**Hand-over after the customer visit: radio-controlled mower**

The customer builds grounds-care machines and sells them through dealers to parks crews and contractors. Their people walk steep banks behind push mowers and slip. They want a four-wheel-drive, radio-controlled, battery-powered rotary mower, 300 a year.

What it must do:
- Cut 460 mm wide and leave grass between 50 and 90 mm high, with a choice of heights.
- Work on banks up to 40 degrees, at 2.5 km/h or more on the level.
- Run two hours on a level lawn. It must charge from the dealers' 24 V lithium charger (29.2 V, 10 A).
- Obey the handset at 100 m in open view.

Where it must fit:
- Through a 900 mm gateway, into a van bay 850 mm long, and under shrubs and benches at 450 mm.
- No more than 100 kg, so that two people can handle it on a ramp.

Safety:
- Blade tips stay below 90 m/s and stop within five seconds of lost radio or power.
- It must pass the foot-probe and thrown-object tests for rotary mowers.
- It must stand still on a bank when it is switched off or dead.
- A stuck machine gets dragged out forwards with its wheels locked. Allow for a pull of 850 N.

It works in wet grass and rain, and it hits stones. A dealer's mechanic wants everything inside laid open within 15 minutes, with hand tools.

The factory is a sheet-metal and welding shop. Its deburring tumbler takes pieces up to 300 mm long; anything longer is dressed by hand. Castings and turned parts can be bought in. The aim is a factory cost of 3,200 euros, with no more than 25,000 euros for all tooling together.

## Design

**What the bank asks of the wheels**

I budget 85 kg, so the machine weighs 834 N. On 40 degrees the pull down the bank is 834 × sin 40 = 536 N. On 280 mm tyres that is 536 × 0.14 = 75 N m, or 19 N m a wheel on average. The average misleads, though. With the centre of gravity about 170 mm up and a 470 mm wheelbase, the lower axle carries about 80 % of the load. Each rear wheel then needs 536 × 0.8 / 2 × 0.14 = 30 N m, and by estimate up to 37 in long grass.

**Steering without steered wheels**

A steered axle is kinder to turf. But a 280 × 106 tyre turned 35 degrees sticks out 71 mm further, which makes 812 mm into about 953 and misses the gateway. So the wheels stay fixed and the two sides run at different speeds. This scrubs the grass in tight turns, but it leaves no steering joint and no cable across a moving joint.

**The cutter goes between the wheels**

A cutter ahead of the wheels would trim closer to walls. Its guard is 486 mm across, which leaves 364 mm of the van bay for two 280 mm tyres in line, and they would overlap. Between the wheels, the guard clears the tyres' inner faces by 57 mm a side. The price is an untrimmed strip of 176 mm along a wall.

**Blades that give way**

A rigid bar passes every stone's shock to the motor shaft. Instead, two hardened 42CrMo4 blades swing on bushes 130 mm from the axis. The holder is 300 mm long, the most that the tumbler takes. At 3000 rpm the tips run at 314 × 0.23 = 72 m/s, so a brushless 800 W motor drives the cutter directly, without a belt. A 0.14 kg blade pulls 0.144 × 314² × 0.177 = 2.5 kN, which is 32 MPa beside its pivot hole.

Two 10 mm spacers sit on the shaft above the holder's boss. Moving one or both below it changes the cut from 60 to 70 or 80 mm. A deck lift would be quicker, but it needs guides and a linkage.

**Keeping feet out and stones in**

A rolled 3 mm ring of 480 mm bore surrounds the blades and reaches 10 mm below them at the lowest cut. Standing grass needs a way in, so the ring has one 80-degree gate in front, up to 100 mm above the ground. A toe guard as deep as the ring stands before the gate. Ahead of that, and behind the machine, hang rows of 25 chain drops each, which end about 45 mm above the ground.

**Four equal wheel drives**

A 250 W brushed motor gives 0.87 N m at 2750 rpm. A worm gearbox of 45:1 at about 60 % efficiency would leave 23 N m, too little for the bank. Two spur stages, 75/10 and 72/12, give the same 45:1 at about 93 %, so 36 N m rated. The current limit of 18 A sets a peak of 50 N m. The wheel turns at 61 rpm, or 3.2 km/h.

The spur layout also lifts the motor 41 mm above the axle, so that it clears the deck by 9 mm. On the axle line it would cut through the deck into the wet.

The bearing next to the wheel, a 6204, sits in a long boss that reaches into the rim, 46 mm from the tyre's middle. The shaft is weakest where it steps down to 17 mm at the hub. With half the weight on one wheel and 80 % of that sideways in a skid turn, it sees (417 × 27 + 334 × 140) / 482 = 120 MPa in bending there. The hub's keyway starts at the same place and roughly doubles that at its edges, to 240, so the shaft is 42CrMo4. A spring-applied 2 N m brake on each motor's tail holds 90 N m at the wheel.

At 1,200 gearboxes a year, case and cover are A356, gravity die cast with 2 degrees of draft and milled at the seats and joint. Milling from solid would waste machine time. These dies are where the tooling money goes. The gears behind the motor's own pinion are 16MnCr5, hobbed and case-hardened.

**Deck and recovery**

The deck is 3 mm S235 with folded skirts. Four 6 mm plates pass through slots in it and carry the gearboxes, and a 25 mm square tube ties each pair together above the motors.

The recovery loop is 10 mm S355 rod on the front rail, leaning 45 degrees forward. Of the 850 N, 601 N bends its two 30 mm legs: 601 × 30 / (2 × 98) = 92 MPa, plus 4 MPa of direct pull. The 80 mm bar between them is worse off if a hook pulls at its middle: 850 × 80 / (4 × 98) = 173 MPa at most, counting no help from the legs. A hook in a corner loads one leg more, up to 601 × 30 / 98 = 184 MPa, plus 8 MPa of direct pull. In 8 mm rod these two would be 340 and 361 MPa, against the steel's 355.

The loop stands on a 6 mm plate, 200 mm long, that is welded along the rail's lip. One leg bends the lip with up to 601 × 36 = 21,600 N mm, which needs 21,600 / (235 × 1.5) = 61 mm of its 3 mm S235, far more than a 10 mm rod reaches. The plate spreads it over 120 mm round either leg, which makes 120 MPa.

**A shell that lifts off whole**

A moulded shell this long would use up the tooling budget, so five panels of 1.5 mm DC01 are folded, bedded in sealer and bolted together from inside. Arches open at the bottom let the shell rise past the gearboxes. Four pins locate it, and four screws from below hold it.

A fan draws air through a screened grille and out of a roof vent. The hood over the vent is ASA, because the aerial stands beneath it and steel would screen the radio.

**Power and stopping**

The charger's 29.2 V suits eight lithium iron phosphate cells. At 40 Ah they hold 1,024 Wh, which allows 512 W for two hours. All drives at their ratings take 4 × 13 + 39 + 2.8 = 94 A, and at their peaks 145 A, so the main fuse and contactor are 150 A and the main leads 25 mm².

The emergency stop, a 50-degree tilt switch and the brake releases' switches form one loop. When it opens, the contactor drops, the brakes set and the cutter controller brakes the blades, without software. The boards, the main leads and the cables of the wheel and cutter motors stay on the chassis. One 12-pole connector and the aerial's plug join the shell to it.

**Assembly and service**

The chassis is welded and coated first. The gearboxes are built on the bench and bolted on from outside, then come cutter, battery and control box. The shell is built upside down, plugged in and lowered on, and the wheels go on last. The rims have their own clamping studs, so a wheel comes off inflated. A wheel motor's screws lie inside its gear case, so that job goes to the bench.

**Check against the brief**

- Cut: the heights are met, 60, 70 or 80 mm within 50 to 90. The blades sweep 460 mm, but an even cut over that width isn't shown, because toe guard and ring press the grass down to 50 mm just before the blades. A mowing trial must show that it rises again; otherwise the lower edges of the toe guard, and of the ring on both sides of its gate, have to go up, and still keep the foot probe out. A change of height needs a spanner under the deck. For this the battery's key comes out first, and a lifting stand for ride-on mowers, rated for 300 kg and with a locking bar, holds the 85 kg above the hands. One is supplied with each machine, its cradles set to the 706 mm track. It raises the front wheels by 300 mm, which leaves 220 mm under the cutter's bolt, while the brakes lock the rear wheels.
- 40-degree bank: not met. The rated 36 N m covers 30 but not the worst 37, which leans on the 50 N m peak. The tyres need a grip of tan 40 = 0.84, which wet grass may not give. A sliding machine can hit someone below, so the wheels need steel spikes. The model that follows doesn't have them, and this holds up its release. Their number, length and fixing to tyre or rim have to be worked out, and then tested on wet turf at 40 degrees; they will mark the grass and may add width. If they grip sideways with the full 417 N, the shaft's 240 MPa becomes 2 × 417 × 167 / 482 = 289, against a yield of about 750 in quenched and tempered 42CrMo4. Every turn of the wheel reverses it, though, so fatigue, with the drive's torque added, has to be worked out before release.
- Speed: met, 3.2 km/h against 2.5.
- Two hours: to be tested. A level lawn should take about 450 W; at full rating the pack lasts 26 minutes.
- Charger: met, 8 cells × 3.65 = 29.2 V, and its 10 A pass a 15 A charging fuse.
- Radio at 100 m: to be tested.
- Size: met without spikes, 812 mm wide, 386 high and about 769 long over tow loop and rear chains, against 900, 450 and 850. The gateway leaves the spikes 44 mm a side.
- Mass: met without spikes, 85 kg by budget against 100; the parts may come to 88, which leaves the spikes 12.
- Tip speed: met, 72 m/s against 90.
- Blade stop, foot probe and thrown objects: to be tested.
- Standing on a bank: not met. The brakes hold it with 90 N m a wheel, but the grip waits for the spikes. The hand releases lie under the shell, so a dead mower can't be pushed until the shell is off.
- 850 N pull: to be tested. By the sums above the loop sees at most 192 MPa against 355, and the rail's lip 120 against 235. Loop, welds and lip need a proof pull.
- Rain: to be tested.
- Stone strikes: to be tested, on blades, pivots and holder.
- Access in 15 minutes: to be tested. There is no hatch, so even a fuse means lifting the shell.
- Factory cost and tooling: not costed. Folded panels, brushed motors and four identical drives serve it. Before release, the parts and labour have to be added up against 3,200 euros, with the stand and handset that the parts list still lacks, and the dies and other tools against 25,000.

Nothing senses obstacles; the operator must watch. The handset is bought as a pair with the receiver and is hold-to-run: a sprung lever has to be held in. When it is let go, the control board sets the brakes and drops the cutter's run line, so that wheels and blades stop.

design.py (build123d, millimetres) builds the pieces and their assembly, and ends with product, the parts list, where each made piece names the folder of its shop programs. Its other words: bodies: what moves as one, the first standing still; joins: how the copies of a body hold; joints: a tree, each at 0 in the pose drawn; couples: gears, screws, belts and cables; rolls: how it runs on the floor; cables: drawn only; order: each copy with the way it comes from, and how far; show: about six seconds of the product at work; along: threaded on before the wire is fixed; yearly: how many are made in a year; spec: the ratings, loads, sizes and flows of such a product; drives: what moves each axis. Part 1 of 4:

FILE: design.py
"""Four-wheel-drive radio mower, 460 mm cut. The nose points to -x; the origin lies on the floor under the cutter."""
import math

from build123d import *


def sin(degrees):
    return math.sin(math.radians(degrees))


def cos(degrees):
    return math.cos(math.radians(degrees))


def tan(degrees):
    return math.tan(math.radians(degrees))


def on_circle(d, angles, centre=(0, 0)):
    return [(centre[0] + d / 2 * cos(a), centre[1] + d / 2 * sin(a)) for a in angles]


UP, DOWN = (Align.CENTER, Align.CENTER, Align.MIN), (Align.CENTER, Align.CENTER, Align.MAX)
SIDES = (-1, 1)
CLEAR = {3: 3.4, 4: 4.5, 5: 5.5, 6: 6.6, 8: 9, 10: 11}  # clearance holes, ISO 273 medium
PITCH = {3: 0.5, 4: 0.7, 5: 0.8, 6: 1, 8: 1.25, 10: 1.5, 12: 1.75}  # coarse threads

# ---- Axes
AXLE_X, AXLE_Z, TRACK_Y = 235, 140, 353  # half the wheelbase, axle height, half the track
CUT_D, CUT_Z = 460, 60  # the cut's width, and its lowest height

# ---- Shell
SKIN = 1.5  # sheet thickness, and the inner radius of its bends
SEAM, CORNER_RELIEF = 0.25, 0.5  # each free edge stands back so far from its neighbour; two bends, from their corner
DECK_Z, CHIN_Z, KINK_Z, CREASE_Z, PANEL_TOP_Z, ROOF_Z = 132, 240, 256, 260, 293, 350
SIDE_Y, RIM_Y, ROOF_Y = 268, 243, 151  # half widths: over the sides, between their rims, of the roof
SHOULDER_Y, CREASE_R = SIDE_Y - (ROOF_Z - CREASE_Z), 3.2  # the sides lean in at 45 degrees, between two long bends of this inner radius
ROOF_FRONT_X, ROOF_REAR_X, TAIL_X = -252, 289, 353
NOSE_SLOPE, GRILLE_LEAN, TAIL_SLOPE = 40, 19, 64
NOSE_R, CHIN = 18, 22  # the white nose rolls over and ends so far down the grille's plane
ARCH_R, ARCH_RISE = 68, 34  # the arches are centred above the axles
FLANGE, FLANGE_TAPER, SEAM_LINE = 23, 18, 15  # inner flanges: depth, taper of their ends, and the studs' line, which leaves room for a nut driver
FOOT, FOOT_LINE = 20, 12  # the flanges on the deck, and their holes
TAIL_SEAM, TAIL_SEAM_TAPER = 15, 45  # the flanges that seal the seam across the tail, and the taper of their ends
CLINCH_HOLE = {3: 4.2, 5: 6.4}  # for self-clinching nuts
SIDE_FOOT_X, END_FOOT_Y, PIN_HOLE = 110, 150, 6  # four pins locate the shell on the deck; four screws behind the chains hold it
SLOT_L, SLOT_W, SLOT_PITCH, SLOT_ROWS = 16, 5, 30, ((15, 16), (30, 15), (45, 16))  # grille rows: from the top, count
LAMP_L, LAMP_TAPER, LAMP_H, LAMP_DROP = 200, 8, 15, 29  # lamp windows, and their middle down each slope
LENS_L, LENS_W, LENS_T, LENS_HOLE, LAMP_STUD_Y, LED_BAR_T = 244, 26, 3, 10.5, 112, 8  # the holes let the acrylic grow
HOOD_FRONT_X, HOOD_BROW_X, HOOD_REAR_X, HOOD_FOOT_Y, HOOD_TOP_Y, HOOD_H = -138, -112, 65, 70, 48, 36
HOOD_T, HOOD_FOOT = 2, 16  # the hood is plastic, to let the radio through, and is bonded on by its feet
AERIAL_AT, AERIAL_D, AERIAL_H, AERIAL_SHANK = (24, 26), 12, 28, 12  # on the roof, under the hood
LIP_XS, LIP_Y, LIP_H, LIP_FOOT = (-104, 48), 45, 10, 16  # rain lips in the hood's mouths
VENT_X, VENT_D, VENT_SLOT, VENT_PITCH = -28, 76, 6, 9  # slotted vent over the fan
VENT_COLLAR_D, VENT_COLLAR_T = 88.9, 2  # keeps the water on the roof out of the vent
MESH_L, MESH_W, MESH_T, MESH_DROP, MESH_STUD_DROP, MESH_STUD_YS = 470, 66, 1.2, 7, 62, (-190, 0, 190)
CONTROL_DROP = 104  # the controls' line, down the tail slope
STOP_Y, GAUGE_Y, SOCKET_Y, SWITCH_Y = -190, -47, 52, 190
PANEL_HOLE, STOP_TRAVEL, SWITCH_TRAVEL = 22.3, 5, 3  # for 22 mm controls, IEC 60947-5-1
GAUGE_L, GAUGE_W, GAUGE_CUT_L, GAUGE_CUT_W, GAUGE_KEYS = 66, 40, 59, 33, [(21, -6), (21, 7)]


def nose_x(z):
    return ROOF_FRONT_X - (ROOF_Z - z) / tan(NOSE_SLOPE)


def tail_x(z):
    return ROOF_REAR_X + (ROOF_Z - z) / tan(TAIL_SLOPE)


# Corners of the side view, (x, z)
ROOF_FRONT, ROOF_REAR = (ROOF_FRONT_X, ROOF_Z), (ROOF_REAR_X, ROOF_Z)
CREASE_FRONT, KINK_FRONT, NOSE = [(nose_x(z), z) for z in (CREASE_Z, KINK_Z, CHIN_Z)]
CREASE_REAR, KINK_REAR, PANEL_TOP = [(tail_x(z), z) for z in (CREASE_Z, KINK_Z, PANEL_TOP_Z)]
GRILLE_TOP = (NOSE[0] + CHIN * sin(GRILLE_LEAN), CHIN_Z - CHIN * cos(GRILLE_LEAN))
FRONT_X = NOSE[0] + (CHIN_Z - DECK_Z) * tan(GRILLE_LEAN)
FRONT_FOOT, TAIL_FOOT = (FRONT_X, DECK_Z), (TAIL_X, DECK_Z)
TAIL = (TAIL_X, ROOF_Z - (TAIL_X - ROOF_REAR_X) * tan(TAIL_SLOPE))
PANEL_TOP_Y = ROOF_Y + (RIM_Y - ROOF_Y) * (ROOF_Z - PANEL_TOP_Z) / (ROOF_Z - KINK_Z)
# Outer faces: x runs across, y up the face, z out of it
NOSE_FACE = Plane((ROOF_FRONT_X, 0, ROOF_Z), (0, -1, 0), (-sin(NOSE_SLOPE), 0, cos(NOSE_SLOPE)))
TAIL_FACE = Plane((ROOF_REAR_X, 0, ROOF_Z), (0, 1, 0), (sin(TAIL_SLOPE), 0, cos(TAIL_SLOPE)))
GRILLE_FACE = Plane((GRILLE_TOP[0], 0, GRILLE_TOP[1]), (0, -1, 0), (-cos(GRILLE_LEAN), 0, -sin(GRILLE_LEAN)))
END_FOOT_XS = (round(FRONT_X) + FOOT_LINE, TAIL_X - FOOT_LINE)
SIDE_FEET = [(a * SIDE_FOOT_X, b * (SIDE_Y - FOOT_LINE)) for b in SIDES for a in SIDES]
END_FEET = [(x, b * END_FOOT_Y) for x in END_FOOT_XS for b in SIDES]

# ---- Chassis
PLATE = 3  # deck, ring and rails, and the inner radius of their bends
DECK_FRONT_X, SKIRT_Z, SKIRT_CHAMFER = round(FRONT_X), 50, 30  # the skirts' corners stay inside the tyres' circles
RING_BORE, RING_GATE, RING_GATE_Z = 480, 80, 100  # cutter ring, and its one gate, in front (degrees, top)
GUARD_Y, GUARD_FROM, GUARD_TO = 212, 21, 48  # toe guard before the gate: half its width, and its flange from the deck's end
MOUNT_Y, MOUNT_T, MOUNT_W, MOUNT_TOP_W = 232, 6, 140, 50  # drive plates: outer face, thickness, widths
MOUNT_BELOW, MOUNT_SHOULDER, MOUNT_ABOVE, MOUNT_PLAY, MOTOR_PLAY = 66, 70, 134, 0.5, 1  # from the axle; room round plate and motor
WINDOW_W = 127  # the deck's windows for the gearboxes
BEAM, BEAM_WALL, BEAM_RISE = 25, 2, 116  # cross beams, above the axle
RAIL_FLAT, RAIL_OUT, RAIL_LIP, RAIL_SLOPE = 40, 3, 20, 45  # under the deck, past its end, the lip's width and slope
RAIL_STUD_IN, RAIL_STUD_YS = 30, (-200, -70, 70, 200)
CHAIN_D, CHAIN_P, CHAIN_W, CHAIN_LINKS = 4, 19, 14, 4  # DIN 5685-A 4 x 19
CHAIN_DROPS, CHAIN_PITCH, CHAIN_OUT = 25, 21.5, 11  # the top link's end stands so far beyond the lip
LOOP_D, LOOP_W, LOOP_H, LOOP_R, LOOP_DROP = 10, 80, 30, 20, 11  # tow loop, and its place down the lip
TOW_PLATE_L, TOW_PLATE_W, TOW_PLATE_T = 200, 16, 6  # under the loop's legs

# ---- Wheel
TYRE_R, TYRE_W, CARCASS_R, CARCASS_W, TYRE_WALL = 140, 106, 131, 100, 6  # 4.00-4 tractor tread
LUGS, LUG_W, LUG_SWEEP, LUG_END_R, LUG_DRAFT = 12, 10, 36, 100, 5  # a side; width on top; how far a lug trails; where it ends
RIM_T, BEAD_R, RIM_LIP_R, RIM_FLANGE_Z, RIM_DEPTH, RIM_BORE = 2, 50.3, 67, 34, 42, 44.4  # with its coat the bead seat is 100.8, ETRTO rim code 4
RIM_CORNER, RIM_FLARE, RIM_CURL = 3, 4, 5  # inner radii
WHEEL_PCD, VALVE_ANGLE, VALVE_Z, VALVE_HOLE = 74, 45, 16, 10
WHEEL_TURNS = (80, 0, 10, 0)  # front left, front right, rear left, rear right
WHEEL_BOLTS = on_circle(WHEEL_PCD, (0, 90, 180, 270))
RIM_STUDS, RIM_NUT_ROOM = on_circle(70, (45, 135, 225, 315)), 14  # M6, that clamp the rim's halves; the hub's holes for their nuts

# ---- Wheel drive, 45 : 1. Its frame: z runs outward along the axle from the drive plate, y is up.
CASE_R, CASE_WALL, CASE_FLOOR, DRAFT = 62, 5, 6, 2  # outline round the axle and the arch's centre; degrees of draft
POST_BLEND, FLOOR_BLEND, LAY_PAD = 3, 2, 1.5  # cast fillets; the pad over the layshaft's bearing
SPLIT_Z, GASKET_T, COVER_Z, NOSE_Z = 38, 0.5, 60, 93  # the case's rim, the cover's face, the end of its boss
EAR_R, EAR_D, EAR_Z = 58, 14, 61  # screw columns: how far out, their size, their end as cast
HEAD_Z, HEAD_SEAT_D = 55, 13  # the screws' heads are sunk, 7 clear of the tyre's lugs
FIRST_MODULE, MOTOR_TEETH, FIRST_TEETH = 0.8, 10, 75
SECOND_MODULE, LAY_TEETH, OUTPUT_TEETH = 1.25, 12, 72
SHIFT, BACKLASH = 0.4, 0.06  # profile shift, plus on the pinions and minus on the wheels; mm off each tooth
LAY_ANGLE, MOTOR_ANGLE = 110, -3 * 360 / FIRST_TEETH  # from the axle to the layshaft, and from there to the motor
LAY_AT, = on_circle(SECOND_MODULE * (LAY_TEETH + OUTPUT_TEETH), [LAY_ANGLE])
MOTOR_AT, = on_circle(FIRST_MODULE * (MOTOR_TEETH + FIRST_TEETH), [MOTOR_ANGLE], LAY_AT)
MOUNT_BOLTS = on_circle(2 * EAR_R, (90, 180), (0, ARCH_RISE)) + on_circle(2 * EAR_R, (210, 330))  # through into the drive plate
COVER_SCREWS = on_circle(2 * EAR_R, [0], (0, ARCH_RISE)) + on_circle(2 * EAR_R, [270])  # into the case
DOWELS, DOWEL_D, DOWEL_L, DOWEL_BOSS, DOWEL_DEPTH = [(-EAR_R + 1, 3), (EAR_R - 1, 3)], 4, 12, 11, 7
DOWEL_PLAY, COVER_THREAD = 0.02, 15  # the dowels slip in the cover; M6 in the case
MOTOR_D, MOTOR_L, MOTOR_SPIGOT, MOTOR_SPIGOT_L, MOTOR_PCD, MOTOR_LEAD = 80, 125, 22, 4, 62, 36.5
MOTOR_GASKET_D, MOTOR_GASKET_BORE = MOTOR_D - 2, MOTOR_SPIGOT + 0.5
THIRDS, MOTOR_SEAT_Z, MOTOR_SEAT_D = (90, 210, 330), 5, 10  # the motor's screws, and their spot faces
BRAKE_D, BRAKE_L, BRAKE_PCD, BRAKE_BORE, BRAKE_DISC, BRAKE_PLATE, BRAKE_GAP, BRAKE_THREAD = 65, 32, 58, 8, 5, 3, 0.15, 10
BRAKE_KEY_Z = -MOTOR_L - 5
LEVER_L, LEVER_W, LEVER_T, LEVER_AT, LEVER_SWING = 35, 10, 3, 5, 45  # the brake's hand release: its arm, and degrees at rest and to let go
MOTOR_SCREWS = on_circle(MOTOR_PCD, THIRDS, MOTOR_AT)
BEARINGS = {"6000": (10, 26, 8), "6003": (17, 35, 10), "6204": (20, 47, 14)}  # bore, outside, width
# The 6204 locates the output shaft: tight in the cover (M7) between a shoulder and a circlip, clamped on the shaft (h6).
# The others are tight on their shafts (k6) and float in their seats (G7)
SEAT_D = {bearing: outside + (-0.01 if bearing == "6204" else 0.02) for bearing, (_, outside, _) in BEARINGS.items()}
JOURNAL_D = {bearing: inside + (-0.01 if bearing == "6204" else 0.01) for bearing, (inside, _, _) in BEARINGS.items()}
END_FLOAT = 0.3  # under the bearings in the case, for the gasket and the lengths of the stack
INNER_BOSS_Z, OUTER_BOSS_Z, WHEEL_BEARING_Z, SEAL_Z = 15, 48, 68, 83  # faces of the bearing bosses; the 6204; the seal
CIRCLIP_T, CIRCLIP_GROOVE_D, CIRCLIP_GROOVE_W = 1.75, 49.5, 1.85  # DIN 472, for a bore of 47
FILLER_AT, = on_circle(92, [35])  # the grease goes in here, and a breather closes it
FILLER_M, FILLER_PITCH, FILLER_PAD_D, FILLER_Z = 10, 1, 18, 63
FIRST_GEAR_Z, FIRST_GEAR_W, OUTPUT_GEAR_Z, OUTPUT_GEAR_W = 17, 10, 29, 16
LAY_SEAT_D, LAY_PRESS = 12, 0.03  # the first gear's bore, and its interference
GEAR_BORE, COLLAR_D, SPACER_BORE, SPACER_CHAMFER = 22, 26, 22.2, 0.3  # the spacer is as large as the collar
BOSS_WALL, RELIEF, LEAD_IN = 4.5, 1, 0.5  # round the bearings; room behind their inner rings; chamfers
SEAL_D, SEAL_OD, SEAL_W = 25, 35, 7  # DIN 3760
SLEEVE_Z, SLEEVE_L = WHEEL_BEARING_Z + BEARINGS["6204"][2], 12.5  # the seal's track; the hub nut clamps hub, sleeve, bearing, spacer and gear to the collar
HUB_Z = SLEEVE_Z + SLEEVE_L
HUB_END_Z, HUB_BORE, HUB_NECK_D, HUB_D, HUB_FLANGE_D, HUB_FLANGE_T = 125, 17, 34, 44, 90, 10
RELIEF_D, RELIEF_L = 9.4, 4  # thread relief, DIN 76
WHEEL_Z = TRACK_Y - MOUNT_Y
SHAFT_END_Z, SHAFT_THREAD, SHAFT_PLAY = 145, 12, 0.03  # the play comes off the shaft under gear and hub
KEYS = {"gear": (6, 14, 3.5, 2.8), "hub": (5, 25, 3, 2.3), "cutter": (6, 45, 3.5, 2.8), "brake": (2, 8, 1.2, 1)}  # DIN 6885: width, length, depth in shaft and hub
GEAR_KEY_Z, HUB_KEY_Z = OUTPUT_GEAR_Z + OUTPUT_GEAR_W / 2 + 0.5, 107.5
RIB_ANGLES, RIB_W, RIB_H = (10, 60, 135, 170, 240, 300), 4, 12  # on the cover's face
ARCH_SEAL_T, ARCH_SEAL_STRETCH, ARCH_SEAL_SQUEEZE = 10, 0.5, 3  # foam round the case, which the shell's arch presses by a third
RING_SEAM, BEAM_VENT = 0.1, 5  # degrees left open for the ring's weld; vent of the closed beams

# ---- Cutter
CUTTER_MOTOR_D, CUTTER_MOTOR_H, CUTTER_FLANGE, CUTTER_FLANGE_T, CUTTER_SPIGOT = 120, 150, 130, 14, 80
CUTTER_BOLTS = on_circle(150, (45, 135, 225, 315))
CUTTER_SHAFT, BOSS_D, BOSS_SPIGOT, BOSS_TOP_Z = 20, 40, 32, 98
HEIGHT_STEP, HEIGHT_STEPS, HEIGHT_SPACER_BORE = 10, 2, 20.2  # each spacer that is moved from above the boss to below it raises the cut: 60, 70 or 80
CUTTER_SHOULDER_Z = BOSS_TOP_Z + HEIGHT_STEPS * HEIGHT_STEP
BLADE_T, BLADE_ROOT, BLADE_W, BLADE_EDGE, BLADE_BEVEL, BLADE_HOLE = 4, 36, 52, 68, 30, 16.5  # root and tip widths, edge length and angle
BLADE_LAND = 0.3  # the edges are left this blunt, against stones
PIVOT_X, HOLDER_T, HOLDER_W, HOLDER_END_W = 130, 6, 70, 40
BUSH_D, BUSH_L, BUSH_FLANGE_D, BUSH_FLANGE_T, BUSH_BORE = 16, 4.5, 28, 3, 10.2
HOLDER_Z = CUT_Z + BUSH_L
CUTTER_KEY_Z = 93

# ---- Battery and electrics
BATTERY_L, BATTERY_W, BATTERY_H, BATTERY_Y = 260, 150, 140, 148
TRAY_T, TRAY_H, TRAY_PLAY, PAD_T, PAD_SQUEEZE = 2, 22, 1, 6, 2
PAD_L, PAD_W, PAD_CORNER = BATTERY_L - 6, BATTERY_W - 6, 6
STRAP_W, STRAP_FOOT, STRAP_STUD_Y = 44, 26, 11
BATTERY_Z = DECK_Z + TRAY_T + PAD_T - PAD_SQUEEZE
STRAP_X = BATTERY_L / 2 + TRAY_PLAY + TRAY_T + 1 + PLATE  # the outside of its legs
STRAP_STUDS = [(a * (STRAP_X + STRAP_FOOT - 11), BATTERY_Y + b * STRAP_STUD_Y) for a in SIDES for b in SIDES]
STRAP_Z = BATTERY_Z + BATTERY_H + PLATE  # its top
BATTERY_POLES, POLE_H = {"plus": (45, 90), "minus": (95, 90)}, 16
BOX_L, BOX_W, BOX_H, BOX_Y, BOX_T, BOX_PLAY, LID_FOOT = 284, 140, 90, -155, 2, 0.5, 20
LID_DRIP, LID_TAPER = 12, 10  # the lid's edges hang over the box's walls; the ends of these and of its feet
LID_X, LID_Y = [size / 2 + BOX_PLAY + BOX_T for size in (BOX_L, BOX_W)]  # the lid's outside
LID_STUDS = [(a * (LID_X + LID_FOOT - 9), BOX_Y + b * 22) for a in SIDES for b in SIDES]
BOX_STUDS = [(a * 110, BOX_Y + b * 35) for a in SIDES for b in SIDES]
BOX_VENTS, BOX_VENT_PITCH, BOX_VENT_L, BOX_VENT_W, BOX_VENT_Z = 9, 12, 24, 4, 34  # slots in each end wall
BOARD_T, BOARD_LIFT, BOARD_INSET, BOARD_HOLE, BOARD_CORNER = 1.6, 16, 5, 3.2, 3
DRIVE_BOARD, CONTROL_BOARD, DRIVE_BOARD_XS = (90, 130), (84, 110), (-92, 92)
BOARD_Z = DECK_Z + BOARD_LIFT
SINK_L, SINK_W, SINK_H, SINK_HOLE_X, SINK_Y = 90, 25, 12, 39, -16  # a bar that leads the bridges' heat into the box's floor and the deck
THERMAL_PAD_T = 2.5  # the board presses it to 2
DRIVE_PLUG_X, SUPPLY_PLUG_Y, MOTOR_PLUG_Y, LINK_PLUG_Y, PLUG_POLES = 20, 55, -44, 25, 7.2  # on the drive boards; XT60 pitch
CONTROL_PLUG_X, CONTROL_PLUG_PITCH, CONTROL_LINK_X = 33, 10, 13
CONTROL_ROWS = {1: ("feed", "rear right brake", "precharge", "coil", None, None, "rear left brake", "tilt", "receiver"),
                -1: ("front left brake", "front right brake", "cutter", None, None, None, None, "shell")}
CONTROL_PLUGS = {name: (a * CONTROL_PLUG_X, CONTROL_PLUG_PITCH * (4 - i)) for a in SIDES for i, name in enumerate(CONTROL_ROWS[a]) if name}
GROMMET_XS = sorted([x + a * DRIVE_PLUG_X for x in DRIVE_BOARD_XS for a in SIDES] + [a * CONTROL_PLUG_X for a in SIDES])
GROMMET_Z, GROMMET_HOLE, GROMMET_BORE = 60, 30, 24
ROOF_STUD_FLANGE, MESH_STUD_FLANGE, FLANGE_PLAY = 9, 5.5, 0.3  # M4 weld studs; the large flange spreads the weld, so that it leaves no mark outside
STUD_FLANGE_T, BURN_OFF = 1, 0.02  # a stud's flange, and how far it melts into the sheet
FAN_S, FAN_T, FAN_P, FAN_HOLE, FAN_FL, FAN_BORE, FAN_HUB, FAN_BLADES, FAN_ARMS, FAN_ARM, FAN_WIRE = 80, 25, 71.5, 4.3, 4, 76.4, 35, 7, 4, 3, 1.4
FAN_GASKET_S, FAN_GASKET_T = 90, 1.5  # the fan stops on its studs' flanges, which leaves two thirds of the foam
CONNECTOR_X, CONNECTOR_L, CONNECTOR_W, CONNECTOR_H, CONNECTOR_EAR_Y = 190, 46, 41, 22, 30  # the shell's one connector, under the roof
PLUG_IN, PLUG_OUT = 20, 14  # its plug, inside and outside the receptacle
ROOF_LANE_X, ROOF_LANE_Y, CLIP_XS, CLIP_Y = 268, -55.5, (-120, 40, 150), 70  # where the shell's leads are clipped to the roof
FOOT_T = 4  # feet of the bought switchgear
BUS_XS, BUS_HOLE_Y, BUS_PITCH, BUS_H = {"minus": 95, "plus": 140}, 57, 18, 30
CONTACTOR_AT, CONTACTOR_HOLE_Y, CONTACTOR_POLE_X, CONTACTOR_H = (190, -10), 38, 14, 74
FUSE_X, FUSE_HOLE_X, FUSE_POLE_X, FUSE_BODY_H = 70, 50, 25, 10  # the main fuse, on the battery's strap
FUSE_STUDS = [(FUSE_X + a * FUSE_HOLE_X, BATTERY_Y) for a in SIDES]
ISOLATOR_X, ISOLATOR_HOLE_Y, ISOLATOR_POLE_Y, ISOLATOR_BODY_H = 280, 30, 14, 58  # its key hangs under the deck, behind the rear chains
ISOLATOR_NECK_D, ISOLATOR_NECK_L, KEY_D, KEY_TURN = 24, 20, 12, 90
TILT_AT, TILT_HOLE_Y, TILT_H = (311, -120), 24, 24
TIE_XS, TIE_STUD_X, TIE_YS, TIE_ZS = (-32, 24), 12, (-71, -79), (152, 161)  # four supply leads are tied down between cutter motor and control box
TIE_Y = sum(TIE_YS) / 2
FUSE_BOX_X, FUSE_BOX_HOLE_Y, FUSE_BOX_H, FUSE_BOX_YS = 316, 40, 32, {"in": -23, "control": 13, "charge": 24}
CONTROLLER_X, CONTROLLER_L, CONTROLLER_W, CONTROLLER_H, CONTROLLER_HOLE_Y = -215, 150, 80, 48, 48
RECEIVER_Y, RECEIVER_L = -60, 46
SWITCHGEAR_STUDS = ([(x, b * BUS_HOLE_Y) for x in BUS_XS.values() for b in SIDES] + [(CONTACTOR_AT[0], CONTACTOR_AT[1] + b * CONTACTOR_HOLE_Y) for b in SIDES]
                    + [(x, b * y) for x, y in ((ISOLATOR_X, ISOLATOR_HOLE_Y), (FUSE_BOX_X, FUSE_BOX_HOLE_Y)) for b in SIDES]
                    + [(TILT_AT[0], TILT_AT[1] + b * TILT_HOLE_Y) for b in SIDES] + [(x + TIE_STUD_X, TIE_Y) for x in TIE_XS]
                    + [(CONTROLLER_X + a * (CONTROLLER_L / 2 - 15), b * CONTROLLER_HOLE_Y) for a in SIDES for b in SIDES])
RAIL_STUDS = [(x, y) for x in (DECK_FRONT_X + RAIL_STUD_IN, TAIL_X - RAIL_STUD_IN) for y in RAIL_STUD_YS]
DECK_STUDS = {6: RAIL_STUDS, 5: STRAP_STUDS + BOX_STUDS + LID_STUDS + SWITCHGEAR_STUDS}  # flush-head clinch studs: M6 down, M5 up


# ======== Features that several pieces share

def at(corner, y):
    """A corner of the side view, y from the middle."""
    return Vector(corner[0], y, corner[1])


def outward(wall):
    """The outer normal of a wall whose corners run anticlockwise."""
    return sum((a.cross(b) for a, b in zip(wall, wall[1:] + wall[:1])), Vector()).normalized()


def flange(wall, edge, depth=FLANGE, taper=FLANGE_TAPER, way=None):
    """A wall that is folded from one edge of another: square inward, or along way."""
    a, b = wall[edge], wall[(edge + 1) % len(wall)]
    way, along = Vector(way).normalized() if way else -outward(wall), (b - a).normalized()
    return [b, a, a + way * depth + along * taper, b + way * depth - along * taper]


def fold(walls, t, back=0, radii=None):
    """Folded sheet: walls are outer faces drawn to their sharp corners. Each wall is bent from the first one that shares
    an edge with it, at an inner radius of t (or radii[its number]); other shared edges are open corner seams."""
    normals = [outward(w) for w in walls]
    edges = [list(zip(w, w[1:] + w[:1])) for w in walls]
    inset, bends = [[back] * len(w) for w in walls], {}
    for k in range(len(walls)):
        for j in range(k):
            for m, (a, b) in enumerate(edges[j]):
                for n, (c, d) in enumerate(edges[k]):
                    if (a - d).length + (b - c).length > 1e-3:
                        continue
                    angle, r = normals[j].get_angle(normals[k]), (radii or {}).get(k, t)
                    if k in bends:
                        inset[j][m] = inset[k][n] = t * tan(angle / 2) + 2 * back
                    else:
                        reach = r + t if normals[j].cross(normals[k]).dot(b - a) > 0 else -r
                        inset[j][m] = inset[k][n] = abs(reach) * tan(angle / 2)
                        bends[k] = (j, m, n, angle, reach)
    flats = []
    for wall, normal, sides, steps in zip(walls, normals, edges, inset):
        ways, flat = [(b - a).normalized() for a, b in sides], []
        for i, corner in enumerate(wall):
            turn = ways[i - 1].cross(ways[i]).dot(normal)
            flat.append(corner + (ways[i] * steps[i - 1] - ways[i - 1] * steps[i]) / turn)
        flats.append(flat)
        plane = Plane(flat[0], ways[0], normal)
        with BuildSketch(plane) as outline:
            Polygon(*[tuple(plane.to_local_coords(p))[:2] for p in flat], align=None)
        extrude(outline.sketch, amount=t, dir=-normal, clean=False)
    bent = {(j, m) for j, m, *_ in bends.values()}
    for k, (j, m, n, angle, reach) in bends.items():
        a, b = flats[j][m], flats[j][(m + 1) % len(flats[j])]
        along = (b - a).normalized()
        ends = sorted((flats[k][i % len(flats[k])] - a).dot(along) for i in (n, n + 1))
        relief = [CORNER_RELIEF * ((j, (m + i) % len(flats[j])) in bent) for i in SIDES]
        start, end = max(relief[0], ends[0]), min((b - a).length - relief[1], ends[1])
        with BuildSketch(Plane(a, along, normals[j].cross(along))) as section:
            with Locations((start, 0)):
                Rectangle(end - start, t, align=Align.MIN)
        revolve(section.sketch, Axis(a - normals[j] * reach, normals[j].cross(normals[k])), angle)


def pierce(places, d, depth):
    """Round holes that reach depth to each side of their places."""
    with Locations(*places):
        Cylinder(d / 2, 2 * depth, mode=Mode.SUBTRACT)


def turned(profile, mode=Mode.ADD):
    """A body of revolution about z, from its corners (r, z)."""
    with BuildSketch(Plane.XZ) as section:
        Polygon(*profile, align=None)
    revolve(section.sketch, Axis.Z, mode=mode)


def level(points, z):
    return [(x, y, z) for x, y in points]


# ======== Shell: five folded panels, bedded flange to flange in sealer, and drawn together on studs in the sides

def seam_studs(side):
    """The studs between one side and each panel, on the face where the flanges meet."""
    seams = [("Roof", ROOF_FRONT, ROOF_REAR, ROOF_Y, Plane.XY, (45, 160, 330, 490)),
             ("Rear panel", TAIL, TAIL_FOOT, RIM_Y, Plane.YZ, (26, 60)),
             ("Grille", GRILLE_TOP, FRONT_FOOT, RIM_Y, GRILLE_FACE, (24, 44))]
    return [(panel, Plane(at(a, side * y) + (at(b, 0) - at(a, 0)).normalized() * s - face.z_dir * SEAM_LINE, -face.z_dir, (0, -side, 0)))
            for panel, a, b, y, face, steps in seams for s in steps]


def seam_holes(panel):
    return [place for side in SIDES for name, place in seam_studs(side) if name == panel]


def make_right_side():
    gap = ARCH_R - 10  # the flange between the arches is trimmed with them
    arches = [at(c, SIDE_Y) for x in (AXLE_X, -AXLE_X) for c in ((x + gap, DECK_Z), (x + gap, AXLE_Z), (x - gap, AXLE_Z), (x - gap, DECK_Z))]
    upright = [*(at(c, SIDE_Y) for c in (CREASE_FRONT, CREASE_REAR, TAIL, TAIL_FOOT)), *arches, at(FRONT_FOOT, SIDE_Y), at(NOSE, SIDE_Y)]
    shoulder = [at(CREASE_REAR, SIDE_Y), at(CREASE_FRONT, SIDE_Y), at(ROOF_FRONT, SHOULDER_Y), at(ROOF_REAR, SHOULDER_Y)]
    outer = [at(TAIL_FOOT, SIDE_Y), at(TAIL, SIDE_Y), shoulder[0], shoulder[3], shoulder[2], shoulder[1], at(NOSE, SIDE_Y), at(FRONT_FOOT, SIDE_Y)]
    inner = [at(TAIL_FOOT, RIM_Y), at(TAIL, RIM_Y), at(KINK_REAR, RIM_Y), at(ROOF_REAR, ROOF_Y), at(ROOF_FRONT, ROOF_Y), at(KINK_FRONT, RIM_Y), at(NOSE, RIM_Y), at(FRONT_FOOT, RIM_Y)]
    rims = [[outer[i], outer[i + 1], inner[i + 1], inner[i]] for i in range(7)]
    returns = [flange(rims[i], 2) for i in (0, 2, 3, 4, 6)]
    with BuildPart() as side:
        fold([upright, shoulder, *rims, *returns, flange(upright, 7, FOOT, 0)], SKIN, SEAM, radii={1: CREASE_R, 5: CREASE_R})
        with BuildSketch(Plane.XZ.offset(-SIDE_Y)):
            with Locations(*[(a * AXLE_X, AXLE_Z) for a in SIDES]):
                SlotCenterToCenter(2 * ARCH_RISE, 2 * ARCH_R, rotation=90)
        extrude(amount=FOOT + SKIN, mode=Mode.SUBTRACT)
        pierce([place for _, place in seam_studs(1)], 5, 2 * SKIN)  # for M5 clinch studs
        pierce(level(SIDE_FEET[2:], DECK_Z), PIN_HOLE, 2 * SKIN)
    return side.part


def make_left_side():
    with BuildPart() as side:
        add(make_right_side())
        mirror(about=Plane.XZ, mode=Mode.REPLACE)
    return side.part


def make_roof():
    top = [at(ROOF_FRONT, -ROOF_Y), at(ROOF_REAR, -ROOF_Y), at(ROOF_REAR, ROOF_Y), at(ROOF_FRONT, ROOF_Y)]
    nose = [top[0], top[3], at(KINK_FRONT, RIM_Y), at(NOSE, RIM_Y), at(NOSE, -RIM_Y), at(KINK_FRONT, -RIM_Y)]
    chin = [nose[4], nose[3], at(GRILLE_TOP, RIM_Y), at(GRILLE_TOP, -RIM_Y)]
    back = [top[2], top[1], at(PANEL_TOP, -PANEL_TOP_Y), at(PANEL_TOP, PANEL_TOP_Y)]
    flanges = [flange(top, 0), flange(top, 2), flange(nose, 1), flange(nose, 5), flange(back, 1), flange(back, 3), flange(back, 2, TAIL_SEAM, TAIL_SEAM_TAPER)]
    with BuildPart() as roof:
        fold([top, nose, chin, back, *flanges], SKIN, SEAM, radii={2: NOSE_R})
        with BuildSketch(NOSE_FACE, TAIL_FACE):  # lamp windows
            with Locations((0, -LAMP_DROP)):
                Polygon(*[(a * (LAMP_L / 2 - LAMP_TAPER * (b < 0)), b * LAMP_H / 2) for a, b in ((-1, -1), (1, -1), (1, 1), (-1, 1))], align=None)
        extrude(amount=-SKIN, mode=Mode.SUBTRACT)
        with BuildSketch(Plane.XY.offset(ROOF_Z)):  # vent, slotted against fingers
            for y in [VENT_PITCH * (i - 3.5) for i in range(8)]:
                with Locations((VENT_X, y)):
                    SlotOverall(round(2 * math.sqrt((VENT_D / 2) ** 2 - y ** 2)), VENT_SLOT)
        extrude(amount=-SKIN, mode=Mode.SUBTRACT)
        pierce(seam_holes("Roof"), CLEAR[5], 2 * SKIN)
        pierce([(*AERIAL_AT, ROOF_Z)], CLEAR[6], 2 * SKIN)
    return roof.part


def make_grille():
    front = [at(GRILLE_TOP, -RIM_Y), at(GRILLE_TOP, RIM_Y), at(FRONT_FOOT, RIM_Y), at(FRONT_FOOT, -RIM_Y)]
    with BuildPart() as grille:
        fold([front, flange(front, 1), flange(front, 3), flange(front, 2, FOOT, way=(1, 0, 0))], SKIN, SEAM)
        with BuildSketch(GRILLE_FACE):
            for drop, count in SLOT_ROWS:
                with Locations((0, -drop)), GridLocations(SLOT_PITCH, 0, count, 1):
                    SlotOverall(SLOT_L, SLOT_W)
        extrude(amount=-SKIN, mode=Mode.SUBTRACT)
        pierce(seam_holes("Grille"), CLEAR[5], 2 * SKIN)
        pierce(level(END_FEET[:2], DECK_Z), CLINCH_HOLE[5], 2 * SKIN)
    return grille.part


def make_rear_panel():
    desk = [at(PANEL_TOP, PANEL_TOP_Y), at(PANEL_TOP, -PANEL_TOP_Y), at(KINK_REAR, -RIM_Y), at(TAIL, -RIM_Y), at(TAIL, RIM_Y), at(KINK_REAR, RIM_Y)]
    upright = [desk[4], desk[3], at(TAIL_FOOT, -RIM_Y), at(TAIL_FOOT, RIM_Y)]
    with BuildPart() as panel:
        fold([desk, upright, flange(desk, 0, TAIL_SEAM, TAIL_SEAM_TAPER), flange(desk, 1), flange(desk, 5), flange(upright, 1), flange(upright, 3), flange(upright, 2, FOOT)], SKIN, SEAM)
        with BuildSketch(TAIL_FACE):
            with Locations(*[(y, -CONTROL_DROP) for y in (STOP_Y, SOCKET_Y, SWITCH_Y)]):
                Circle(PANEL_HOLE / 2)
            with Locations((GAUGE_Y, -CONTROL_DROP)):
                RectangleRounded(GAUGE_CUT_L, GAUGE_CUT_W, 1)
        extrude(amount=-SKIN, mode=Mode.SUBTRACT)
        pierce(seam_holes("Rear panel"), CLEAR[5], 2 * SKIN)
        pierce(level(END_FEET[2:], DECK_Z), CLINCH_HOLE[5], 2 * SKIN)
    return panel.part


def make_hood():
    top = [Vector(x, y, HOOD_H) for x, y in ((HOOD_BROW_X, -HOOD_TOP_Y), (HOOD_REAR_X, -HOOD_TOP_Y), (HOOD_REAR_X, HOOD_TOP_Y), (HOOD_BROW_X, HOOD_TOP_Y))]
    left = [top[1], top[0], Vector(HOOD_FRONT_X, -HOOD_FOOT_Y), Vector(HOOD_REAR_X, -HOOD_FOOT_Y)]
    right = [top[3], top[2], Vector(HOOD_REAR_X, HOOD_FOOT_Y), Vector(HOOD_FRONT_X, HOOD_FOOT_Y)]
    with BuildPart() as hood:
        fold([top, left, right, flange(left, 2, HOOD_FOOT + HOOD_T, way=(0, 1, 0)), flange(right, 2, HOOD_FOOT + HOOD_T, way=(0, -1, 0))], HOOD_T)
    return hood.part


def make_vent_lip():
    foot = [Vector(0, -LIP_Y), Vector(0, LIP_Y), Vector(LIP_FOOT, LIP_Y), Vector(LIP_FOOT, -LIP_Y)]
    with BuildPart() as lip:
        fold([foot, flange(foot, 0, LIP_H, 0)], SKIN)
    return lip.part


def make_vent_collar():
    with BuildPart() as collar:
        Cylinder(VENT_COLLAR_D / 2, LIP_H, align=UP)
        Cylinder(VENT_COLLAR_D / 2 - VENT_COLLAR_T, LIP_H, align=UP, mode=Mode.SUBTRACT)
    return collar.part


def make_lamp_lens():
    with BuildPart() as lens:
        with BuildSketch():
            RectangleRounded(LENS_L, LENS_W, 3)
            with GridLocations(2 * LAMP_STUD_Y, 0, 2, 1):
                Circle(LENS_HOLE / 2, mode=Mode.SUBTRACT)
        extrude(amount=LENS_T)
    return lens.part


# ======== Chassis: a welded deck with its rails

def make_deck():
    top = [Vector(x, y, DECK_Z) for x, y in ((DECK_FRONT_X, -SIDE_Y), (TAIL_X, -SIDE_Y), (TAIL_X, SIDE_Y), (DECK_FRONT_X, SIDE_Y))]
    with BuildPart() as deck:
        fold([top, flange(top, 0, DECK_Z - SKIRT_Z, 0), flange(top, 2, DECK_Z - SKIRT_Z, 0)], PLATE)
        chamfer(deck.edges().filter_by(Axis.Y).group_by(Axis.Z)[0], SKIRT_CHAMFER)
        with Locations(*[(a * AXLE_X, b * SIDE_Y, AXLE_Z) for a in SIDES for b in SIDES]):  # a window through each edge takes a gearbox
            Box(WINDOW_W, 2 * (SIDE_Y - MOUNT_Y), 2 * (MOUNT_BELOW + 2), mode=Mode.SUBTRACT)
        slot = MOUNT_T + MOUNT_PLAY
        with Locations(*[(a * AXLE_X, b * (MOUNT_Y - MOUNT_T + slot / 2), DECK_Z) for a in SIDES for b in SIDES]):  # and a slot behind it the drive plate
            Box(MOUNT_W + 2 * MOUNT_PLAY, slot, 3 * PLATE, mode=Mode.SUBTRACT)
        pierce([(0, 0, DECK_Z)], CUTTER_SPIGOT + 0.4, PLATE)
        pierce([(ISOLATOR_X, 0, DECK_Z)], ISOLATOR_NECK_D + 0.5, PLATE)
        pierce(level(CUTTER_BOLTS, DECK_Z), CLEAR[8], PLATE)
        pierce(level(END_FEET, DECK_Z), CLEAR[6], PLATE)  # wide, for the shell's five panels
        pierce(level(SIDE_FEET, DECK_Z), 5, PLATE)  # for the shell's pins
        for d, places in DECK_STUDS.items():
            pierce(level(places, DECK_Z), d, PLATE)
    return deck.part


def make_cutter_ring():
    r = RING_BORE / 2
    with BuildPart() as ring:  # rolled, with its seam over the gate; behind and beside the blades it reaches 10 below them
        with BuildSketch(Plane.XZ.rotated((0, 0, 180 + RING_SEAM / 2))):
            with Locations((r, SKIRT_Z)):
                Rectangle(PLATE, DECK_Z - PLATE - SKIRT_Z, align=Align.MIN)
        revolve(axis=Axis.Z, revolution_arc=360 - RING_SEAM)
        with BuildSketch(Plane.XZ.rotated((0, 0, 180 - RING_GATE / 2))):  # the grass stands up again under the gate, and leaves as mulch under the rim
            with Locations((r - PLATE, 0)):
                Rectangle(3 * PLATE, RING_GATE_Z, align=Align.MIN)
        revolve(axis=Axis.Z, revolution_arc=RING_GATE, mode=Mode.SUBTRACT)
    return ring.part


def make_toe_guard():
    top = [Vector(x, y) for x, y in ((GUARD_FROM, -GUARD_Y), (GUARD_TO, -GUARD_Y), (GUARD_TO, GUARD_Y), (GUARD_FROM, GUARD_Y))]
    with BuildPart() as guard:  # it hangs under the front rail, as low as the ring, and keeps feet and stones from the gate
        fold([top, flange(top, 1, DECK_Z - 2 * PLATE - SKIRT_Z, 0)], PLATE)
        fillet(guard.edges().filter_by(Axis.X).group_by(Axis.Z)[0], 10)
        pierce([(RAIL_STUD_IN, y) for y in RAIL_STUD_YS], CLEAR[6], PLATE)
    return guard.part


def make_drive_plate():
    half = [(MOUNT_W / 2, -MOUNT_BELOW), (MOUNT_W / 2, MOUNT_SHOULDER), (MOUNT_TOP_W / 2, MOUNT_ABOVE)]
    with BuildPart() as plate:  # origin on the axle, in the gearbox's seat
        with BuildSketch() as outline:
            Polygon(*half, *[(-x, y) for x, y in half[::-1]], align=None)
            fillet(outline.vertices(), 5)
            with Locations(MOTOR_AT):
                Circle(MOTOR_D / 2 + MOTOR_PLAY, mode=Mode.SUBTRACT)
            with Locations(*MOUNT_BOLTS):
                Circle(6 / 2, mode=Mode.SUBTRACT)  # M6
        extrude(amount=-MOUNT_T)
    return plate.part


def make_cross_beam():
    with BuildPart() as beam:
        with BuildSketch(Plane.XZ):
            RectangleRounded(BEAM, BEAM, 2 * BEAM_WALL)
            RectangleRounded(BEAM - 2 * BEAM_WALL, BEAM - 2 * BEAM_WALL, BEAM_WALL, mode=Mode.SUBTRACT)
        extrude(amount=MOUNT_Y - MOUNT_T, both=True)
        with Locations((0, 0, -BEAM / 2)):
            Cylinder(BEAM_VENT / 2, 3 * BEAM_WALL, mode=Mode.SUBTRACT)
    return beam.part


def make_chain_rail():
    flat = [Vector(x, y) for x, y in ((-RAIL_FLAT, -SIDE_Y), (RAIL_OUT, -SIDE_Y), (RAIL_OUT, SIDE_Y), (-RAIL_FLAT, SIDE_Y))]
    with BuildPart() as rail:  # origin under the deck's end
        fold([flat, flange(flat, 1, RAIL_LIP, 0, (cos(RAIL_SLOPE), 0, -sin(RAIL_SLOPE)))], PLATE)
        with Locations(*[(0, b * SIDE_Y, 0) for b in SIDES]):  # it lies between the skirts
            Box(RAIL_FLAT, 2 * (2 * PLATE + 1), 3 * PLATE, align=(Align.MAX, Align.CENTER, Align.CENTER), mode=Mode.SUBTRACT)
        pierce([(-RAIL_STUD_IN, y) for y in RAIL_STUD_YS] + [(-FOOT_LINE, b * END_FOOT_Y) for b in SIDES], CLEAR[6], PLATE)
    return rail.part


def make_tow_loop():
    with BuildPart() as loop:
        with BuildLine(Plane.YZ) as path:
            FilletPolyline((-LOOP_W / 2, 0), (-LOOP_W / 2, LOOP_H), (LOOP_W / 2, LOOP_H), (LOOP_W / 2, 0), radius=LOOP_R)
        with BuildSketch():
            with Locations((0, -LOOP_W / 2)):
                Circle(LOOP_D / 2)
        sweep(path=path.line)
    return loop.part


def make_tow_plate():
    with BuildPart() as plate:  # it spreads the loop's pull along the rail's lip
        Box(TOW_PLATE_W, TOW_PLATE_L, TOW_PLATE_T, align=UP)
    return plate.part


def make_chain_drop():
    """Four links. The top one slopes with the rail's lip; the origin is the middle of the wire at its lower end."""
    r, half = (CHAIN_W - CHAIN_D) / 2, (CHAIN_P + CHAIN_D) / 2
    with BuildPart() as link:
        with BuildSketch(Plane.XZ) as eye:
            SlotOverall(2 * half, 2 * r, rotation=90)
        with BuildSketch():
            with Locations((r, 0)):
                Circle(CHAIN_D / 2)
        sweep(link.pending_faces[-1], eye.sketch.wire())
    top = Rot(0, RAIL_SLOPE - 90, 0) * Pos(0, 0, half) * Rot(0, 0, 90)
    hanging = [Pos(0, 0, -CHAIN_P / 2 + CHAIN_D / 2 + 0.02 - i * (CHAIN_P - 0.02)) * Rot(0, 0, 90 * i) for i in range(CHAIN_LINKS - 1)]
    return Part([place * link.part.solid() for place in (top, *hanging)])


# ======== Wheel: a tyre and tube between two rim halves; z is the axle, 0 the tyre's middle

def rim_dish():
    t, well, seat = RIM_T, BEAD_R - RIM_T, RIM_FLANGE_Z
    with BuildPart() as rim:  # half of a 4 inch split rim
        with BuildSketch(Plane.XZ) as section:
            Polygon((RIM_BORE / 2, 0), (BEAD_R, 0), (BEAD_R, seat), (RIM_LIP_R, seat), (RIM_LIP_R, RIM_DEPTH), (RIM_LIP_R - t, RIM_DEPTH),
                    (RIM_LIP_R - t, seat + t), (well, seat + t), (well, t), (RIM_BORE / 2, t), align=None)
            for corner, r in (((BEAD_R, 0), RIM_CORNER + t), ((well, t), RIM_CORNER), ((BEAD_R, seat), RIM_FLARE), ((well, seat + t), RIM_FLARE + t),
                              ((RIM_LIP_R, seat), RIM_CURL + t), ((RIM_LIP_R - t, seat + t), RIM_CURL)):
                fillet(section.vertices().sort_by_distance(corner)[0], r)
        revolve(axis=Axis.Z)
        pierce(WHEEL_BOLTS, CLEAR[8], t)
    return rim.part


def make_rim_half():
    with BuildPart() as rim:  # the outer half. Its own studs clamp the rim, so that the wheel comes off the hub inflated
        add(rim_dish())
        pierce(RIM_STUDS, 6, RIM_T)  # for M6 clinch studs, flush under the paint
        pierce([Rot(0, 0, VALVE_ANGLE) * Pos(BEAD_R - RIM_T, 0, VALVE_Z) * Rot(0, 90, 0)], VALVE_HOLE, 2 * RIM_T)
    return rim.part


def make_inner_rim_half():
    with BuildPart() as rim:
        add(rim_dish())
        pierce(RIM_STUDS, CLEAR[6], RIM_T)
    return rim.part


def tyre_section(crown, half, inner, ledge):
    """A round casing, crown high and half wide to each side, closed by a straight line between two ledges over the rim."""
    widest, shoulder = (crown + RIM_LIP_R) / 2 - 3, (crown - 0.21 * half, 0.68 * half)
    with BuildSketch(Plane.XZ) as section:
        with BuildLine():
            ThreePointArc((shoulder[0], -shoulder[1]), (crown, 0), shoulder)
            for b in SIDES:
                ThreePointArc((shoulder[0], b * shoulder[1]), (widest, b * half), (inner, b * ledge))
            Line((inner, ledge), (inner, -ledge))
        make_face()
    return section.sketch


def make_tyre():
    with BuildPart() as tread:  # what the lugs reach
        half = [(LUG_END_R - 8, CARCASS_W / 2 - 4), (LUG_END_R, TYRE_W / 2), (TYRE_R - 19, TYRE_W / 2 - 1), (TYRE_R - 7, 0.37 * TYRE_W), (TYRE_R, 0.13 * TYRE_W)]
        turned(half + [(r, -z) for r, z in half[::-1]])
    with BuildPart() as lug:  # from the middle, where it leads, back to the shoulder and down the wall
        spine = [(-LUG_SWEEP, -5), (-2, 0.36 * TYRE_W), (0, 0.55 * TYRE_W)]
        with BuildSketch(Plane((0, TYRE_R + 1, 0), (1, 0, 0), (0, -1, 0))):
            Polygon(*[(y + LUG_W / 2, z) for y, z in spine], *[(y - LUG_W / 2, z) for y, z in spine[::-1]], align=None)
        extrude(amount=TYRE_R + 12 - LUG_END_R, taper=-LUG_DRAFT)
        add(tread.part, mode=Mode.INTERSECT)
        revolve(tyre_section(CARCASS_R - 2, CARCASS_W / 2 - 2, RIM_LIP_R, RIM_FLANGE_Z + 3), Axis.Z, mode=Mode.SUBTRACT)
    with BuildPart() as tyre:
        revolve(tyre_section(CARCASS_R, CARCASS_W / 2, RIM_LIP_R + 0.5, RIM_FLANGE_Z + 5), Axis.Z)
        turned([(BEAD_R, -RIM_FLANGE_Z + RIM_FLARE), (BEAD_R + RIM_FLARE, -RIM_FLANGE_Z), (RIM_LIP_R + 3, -RIM_FLANGE_Z),
                (RIM_LIP_R + 3, RIM_FLANGE_Z), (BEAD_R + RIM_FLARE, RIM_FLANGE_Z), (BEAD_R, RIM_FLANGE_Z - RIM_FLARE)])  # beads
        revolve(tyre_section(CARCASS_R - TYRE_WALL, CARCASS_W / 2 - TYRE_WALL, RIM_LIP_R + 3, RIM_FLANGE_Z - 2), Axis.Z, mode=Mode.SUBTRACT)
        Cylinder(RIM_LIP_R + 4, 2 * (RIM_FLANGE_Z - 10), mode=Mode.SUBTRACT)  # open between the beads
        other = mirror(lug.part, Plane.XY, mode=Mode.PRIVATE)
        add([(other if i % 2 else lug.part).rotate(Axis.Z, 180 / LUGS * (i - 0.45), transform=True) for i in range(2 * LUGS)], clean=False)
    return tyre.part


def make_inner_tube():
    crown, half = CARCASS_R - TYRE_WALL - 0.5, CARCASS_W / 2 - TYRE_WALL - 0.5
    bend = BEAD_R - 9
    with BuildPart() as tube:
        for wall, mode in ((0, Mode.ADD), (1.5, Mode.SUBTRACT)):
            revolve(tyre_section(crown - wall, half - wall, RIM_LIP_R + 3.5 + wall, RIM_FLANGE_Z - 3 - wall), Axis.Z, mode=mode)
        with BuildLine(Plane.XZ.rotated((0, 0, VALVE_ANGLE))) as stem:  # bent valve; the tube stops above the well
            FilletPolyline((RIM_LIP_R + 4.5, VALVE_Z), (bend, VALVE_Z), (bend - 8, VALVE_Z + 16), radius=6)
        with BuildSketch(Plane(stem.line @ 0, z_dir=stem.line % 0)):
            Circle(3.5)
        sweep(path=stem.line)
    return tube.part


# ======== Wheel drive: two spur stages in a cast case

def teeth(module, count, shift):
    """The section of a 20 degree involute gear, with a tooth on +x."""
    pitch = module * count / 2
    base, root, tip = pitch * cos(20), pitch - module * (1.25 - shift), pitch + module * (1 + shift)
    involute = lambda r: math.degrees(math.tan(math.acos(base / r)) - math.acos(base / r))
    half = lambda r: math.degrees((module * (math.pi / 2 + 2 * shift * tan(20)) - BACKLASH) / (2 * pitch)) + involute(pitch) - involute(max(r, base))
    point = lambda r, a: (r * cos(a), r * sin(a))
    foot = max(root + 0.3 * module, base)
    spread = half(foot) + math.degrees(0.2 * module / root)
    with BuildSketch() as section:
        with BuildLine():
            for middle in [360 / count * i for i in range(count)]:
                for way in SIDES:
                    Line(point(root, middle + way * spread), point(foot, middle + way * half(foot)))
                    ThreePointArc(*[point(r, middle + way * half(r)) for r in (foot, (foot + tip) / 2, tip)])
                ThreePointArc(*[point(tip, middle + way * half(tip)) for way in (-1, 0, 1)])
                ThreePointArc(*[point(root, middle + a) for a in (spread, 180 / count, 360 / count - spread)])
        make_face()
    return section.sketch


def tip_radius(module, count, shift):
    return module * (count / 2 + 1 + shift)


def stadium(r, z, height):
    """The case's outline, r round its two centres at z, drawn in over height."""
    with BuildSketch(Plane.XY.offset(z)) as outline:
        with Locations((0, ARCH_RISE / 2)):
            SlotCenterToCenter(ARCH_RISE, 2 * r, rotation=90)
    return extrude(outline.sketch, amount=height, taper=DRAFT)

def posts(places, d, z, to, mode=Mode.ADD, draft=DRAFT):
    """Round posts, d across at z, that narrow by the draft toward another height."""
    r, low = (d / 2, d / 2 - abs(to - z) * tan(draft)), min(z, to)
    with Locations(*level(places, low)):
        Cone(*(r if to > z else r[::-1]), abs(to - z), align=UP, mode=mode)


def post_roots(builder):
    """The edges where posts run into a wall."""
    return [e for e in builder.edges() if e.geom_type not in (GeomType.LINE, GeomType.CIRCLE)]


def bore(centre, steps):
    """A stepped hole about an upright axis, from its corners (r, z)."""
    with BuildSketch(Plane((*centre, 0), (1, 0, 0), (0, -1, 0))) as section:
        Polygon((0, steps[0][1]), *steps, (0, steps[-1][1]), align=None)
    revolve(section.sketch, Axis((*centre, 0), (0, 0, 1)), mode=Mode.SUBTRACT)


def seat_floor(bearing, face, way):
    """The seats that are sunk downward are the case's, which have the end float."""
    return face + way * (BEARINGS[bearing][2] + END_FLOAT * (way < 0))


def seat(bearing, face, way):
    """A bearing's seat, sunk from a face: lead-in, bore, shoulder, and a relief that clears the inner ring."""
    r, floor = SEAT_D[bearing] / 2, seat_floor(bearing, face, way)
    return [(r + LEAD_IN, face), (r, face + way * LEAD_IN), (r, floor), (r - 3, floor), (r - 3, floor + way * RELIEF)]


def dowel_hole(face, way, d):
    """Reamed, with the drill's run-out below."""
    return [(d / 2, face), (d / 2, face + way * DOWEL_DEPTH), (1.9, face + way * DOWEL_DEPTH), (1.9, face + way * (DOWEL_DEPTH + 1))]


INNER_SEATS = (((0, 0), "6003"), (LAY_AT, "6000"))


def case_casting(stock=0):
    """The case as it leaves the die, with stock on the faces that are machined."""
    rim, grow = SPLIT_Z + stock, stock * tan(DRAFT)
    with BuildPart() as room:
        stadium(CASE_R - CASE_WALL + grow, rim, CASE_FLOOR - rim)
        posts(MOUNT_BOLTS + COVER_SCREWS, EAR_D - 2 * grow, rim, 0, Mode.SUBTRACT, -DRAFT)
        posts(DOWELS, DOWEL_BOSS - 2 * grow, rim, 0, Mode.SUBTRACT, -DRAFT)
        for centre, bearing in INNER_SEATS:
            posts([centre], BEARINGS[bearing][1] + 2 * BOSS_WALL - 2 * grow, INNER_BOSS_Z + stock, 0, Mode.SUBTRACT, -DRAFT)
        fillet(post_roots(room), POST_BLEND)
        fillet(room.edges().group_by(Axis.Z)[0], FLOOR_BLEND)
    with BuildPart() as case:
        stadium(CASE_R + grow, rim, -stock - rim)
        posts(MOUNT_BOLTS + COVER_SCREWS, EAR_D + 2 * grow, rim, -stock)
        fillet(post_roots(case), POST_BLEND)
        add(room.part, mode=Mode.SUBTRACT)
    return case.part


def make_gear_case():
    with BuildPart() as case:
        add(case_casting())
        for centre, bearing in INNER_SEATS:
            bore(centre, seat(bearing, INNER_BOSS_Z, -1))
        pierce([MOTOR_AT], MOTOR_SPIGOT, CASE_FLOOR)
        pierce(MOTOR_SCREWS, CLEAR[5], CASE_FLOOR)
        with Locations(*level(MOTOR_SCREWS, MOTOR_SEAT_Z)):
            Cylinder(MOTOR_SEAT_D / 2, CASE_FLOOR, align=UP, mode=Mode.SUBTRACT)
        pierce(MOUNT_BOLTS, CLEAR[6], SPLIT_Z)
        for centre in COVER_SCREWS:
            bore(centre, [(3, SPLIT_Z), (3, SPLIT_Z - COVER_THREAD), (2.5, SPLIT_Z - COVER_THREAD), (2.5, 0)])  # M6
        for centre in DOWELS:
            bore(centre, dowel_hole(SPLIT_Z, -1, DOWEL_D))
    return case.part


def cover_rib(angle, start):
    """A rib with blended roots, that runs down from the boss into the cover's face."""
    run, foot = CASE_R - 7 + max(0, ARCH_RISE * sin(angle) ** 3) - start, COVER_Z - 0.05
    half = [(RIB_W / 2 + 4, foot - 1), (RIB_W / 2 + 4, foot), (RIB_W / 2 + 1, foot), (RIB_W / 2, COVER_Z + RIB_H)]
    with BuildPart(mode=Mode.PRIVATE) as rib:
        with BuildSketch(Plane.YZ.offset(start)) as section:
            Polygon(*half, *[(-y, z) for y, z in half[::-1]], align=None)
            fillet(section.vertices().group_by(Axis.Y)[1].sort_by(Axis.X)[1:3], FLOOR_BLEND)
        extrude(amount=run + 1)
        split(bisect_by=Plane((start + run, 0, COVER_Z), z_dir=(RIB_H - 1, 0, run)), keep=Keep.BOTTOM)
    return rib.part.rotate(Axis.Z, angle)


def cover_casting(stock=0):
    """The cover as it leaves the die, with stock on the faces that are machined."""
    rim, grow, ceiling = SPLIT_Z + GASKET_T - stock, stock * tan(DRAFT), COVER_Z - CASE_WALL
    lay_boss, barrel = BEARINGS["6000"][1] + 2 * BOSS_WALL, BEARINGS["6204"][1] / 2 + 5.5
    with BuildPart() as room:
        stadium(CASE_R - CASE_WALL + grow, rim, ceiling - rim)
        posts(MOUNT_BOLTS + COVER_SCREWS, EAR_D - 2 * grow, rim, COVER_Z, Mode.SUBTRACT, -DRAFT)
        posts(DOWELS, DOWEL_BOSS - 2 * grow, rim, COVER_Z, Mode.SUBTRACT, -DRAFT)
        posts([LAY_AT], lay_boss - 2 * grow, OUTER_BOSS_Z - stock, COVER_Z, Mode.SUBTRACT, -DRAFT)
        fillet(post_roots(room), POST_BLEND)
        fillet(room.edges().group_by(Axis.Z)[-1], FLOOR_BLEND)
    with BuildPart() as cover:
        stadium(CASE_R + grow, rim, COVER_Z - rim)
        fillet(cover.edges().group_by(Axis.Z)[-1], 4)
        solid_of([(barrel + 1, COVER_Z), (barrel, SEAL_Z + 1), (SEAL_OD / 2 + 5, NOSE_Z)])
        fillet(cover.edges(Select.LAST).filter_by(GeomType.CIRCLE).sort_by(Axis.Z)[0], POST_BLEND)
        posts([FILLER_AT], FILLER_PAD_D, ceiling, FILLER_Z + stock)
        fillet(cover.edges(Select.LAST).filter_by(GeomType.CIRCLE).sort_by(Axis.Z)[0], FLOOR_BLEND)
        posts(MOUNT_BOLTS + COVER_SCREWS, EAR_D + 2 * grow, rim, EAR_Z + stock)
        posts([LAY_AT], lay_boss - 6, ceiling, COVER_Z + LAY_PAD)
        add([cover_rib(angle, barrel - 3) for angle in RIB_ANGLES])
        add(room.part, mode=Mode.SUBTRACT)
    return cover.part


def nose_bore():
    """The wheel bearing's seat with its circlip's groove, the seal's seat (H8) behind it, and the hole round the shaft."""
    r, face, floor = SEAT_D["6204"] / 2, COVER_Z - CASE_WALL, SLEEVE_Z
    low, high = WHEEL_BEARING_Z - CIRCLIP_GROOVE_W, WHEEL_BEARING_Z
    return [(r + LEAD_IN, face), (r, face + LEAD_IN), (r, low), (CIRCLIP_GROOVE_D / 2, low), (CIRCLIP_GROOVE_D / 2, high), (r, high),
            (r, floor), (SEAL_OD / 2 + LEAD_IN, floor), (SEAL_OD / 2, floor + LEAD_IN),
            (SEAL_OD / 2, SEAL_Z + SEAL_W), (COLLAR_D / 2, SEAL_Z + SEAL_W), (COLLAR_D / 2, NOSE_Z)]


def make_gear_cover():
    with BuildPart() as cover:
        add(cover_casting())
        bore((0, 0), nose_bore())
        bore(LAY_AT, seat("6000", OUTER_BOSS_Z, 1))
        pierce(MOUNT_BOLTS + COVER_SCREWS, CLEAR[6], EAR_Z)
        with Locations(*level(MOUNT_BOLTS + COVER_SCREWS, HEAD_Z)):
            Cylinder(HEAD_SEAT_D / 2, EAR_Z, align=UP, mode=Mode.SUBTRACT)
        pierce([FILLER_AT], FILLER_M, FILLER_Z)  # M10 x 1
        for centre in DOWELS:
            bore(centre, dowel_hole(SPLIT_Z + GASKET_T, 1, DOWEL_D + DOWEL_PLAY))
    return cover.part


def make_case_gasket():
    with BuildPart() as gasket:
        with BuildSketch():
            with Locations((0, ARCH_RISE / 2)):
                SlotCenterToCenter(ARCH_RISE, 2 * CASE_R, rotation=90)
                SlotCenterToCenter(ARCH_RISE, 2 * (CASE_R - CASE_WALL), rotation=90, mode=Mode.SUBTRACT)
            for places, d, hole in ((MOUNT_BOLTS + COVER_SCREWS, EAR_D, CLEAR[6]), (DOWELS, DOWEL_BOSS, CLEAR[4])):
                with Locations(*places):
                    Circle(d / 2)
                    Circle(hole / 2, mode=Mode.SUBTRACT)
        extrude(amount=GASKET_T)
    return gasket.part


def make_motor_gasket():
    with BuildPart() as gasket:
        with BuildSketch():
            Circle(MOTOR_GASKET_D / 2)
            Circle(MOTOR_GASKET_BORE / 2, mode=Mode.SUBTRACT)
            with Locations(*on_circle(MOTOR_PCD, THIRDS)):
                Circle(CLEAR[5] / 2, mode=Mode.SUBTRACT)
        extrude(amount=GASKET_T)
    return gasket.part
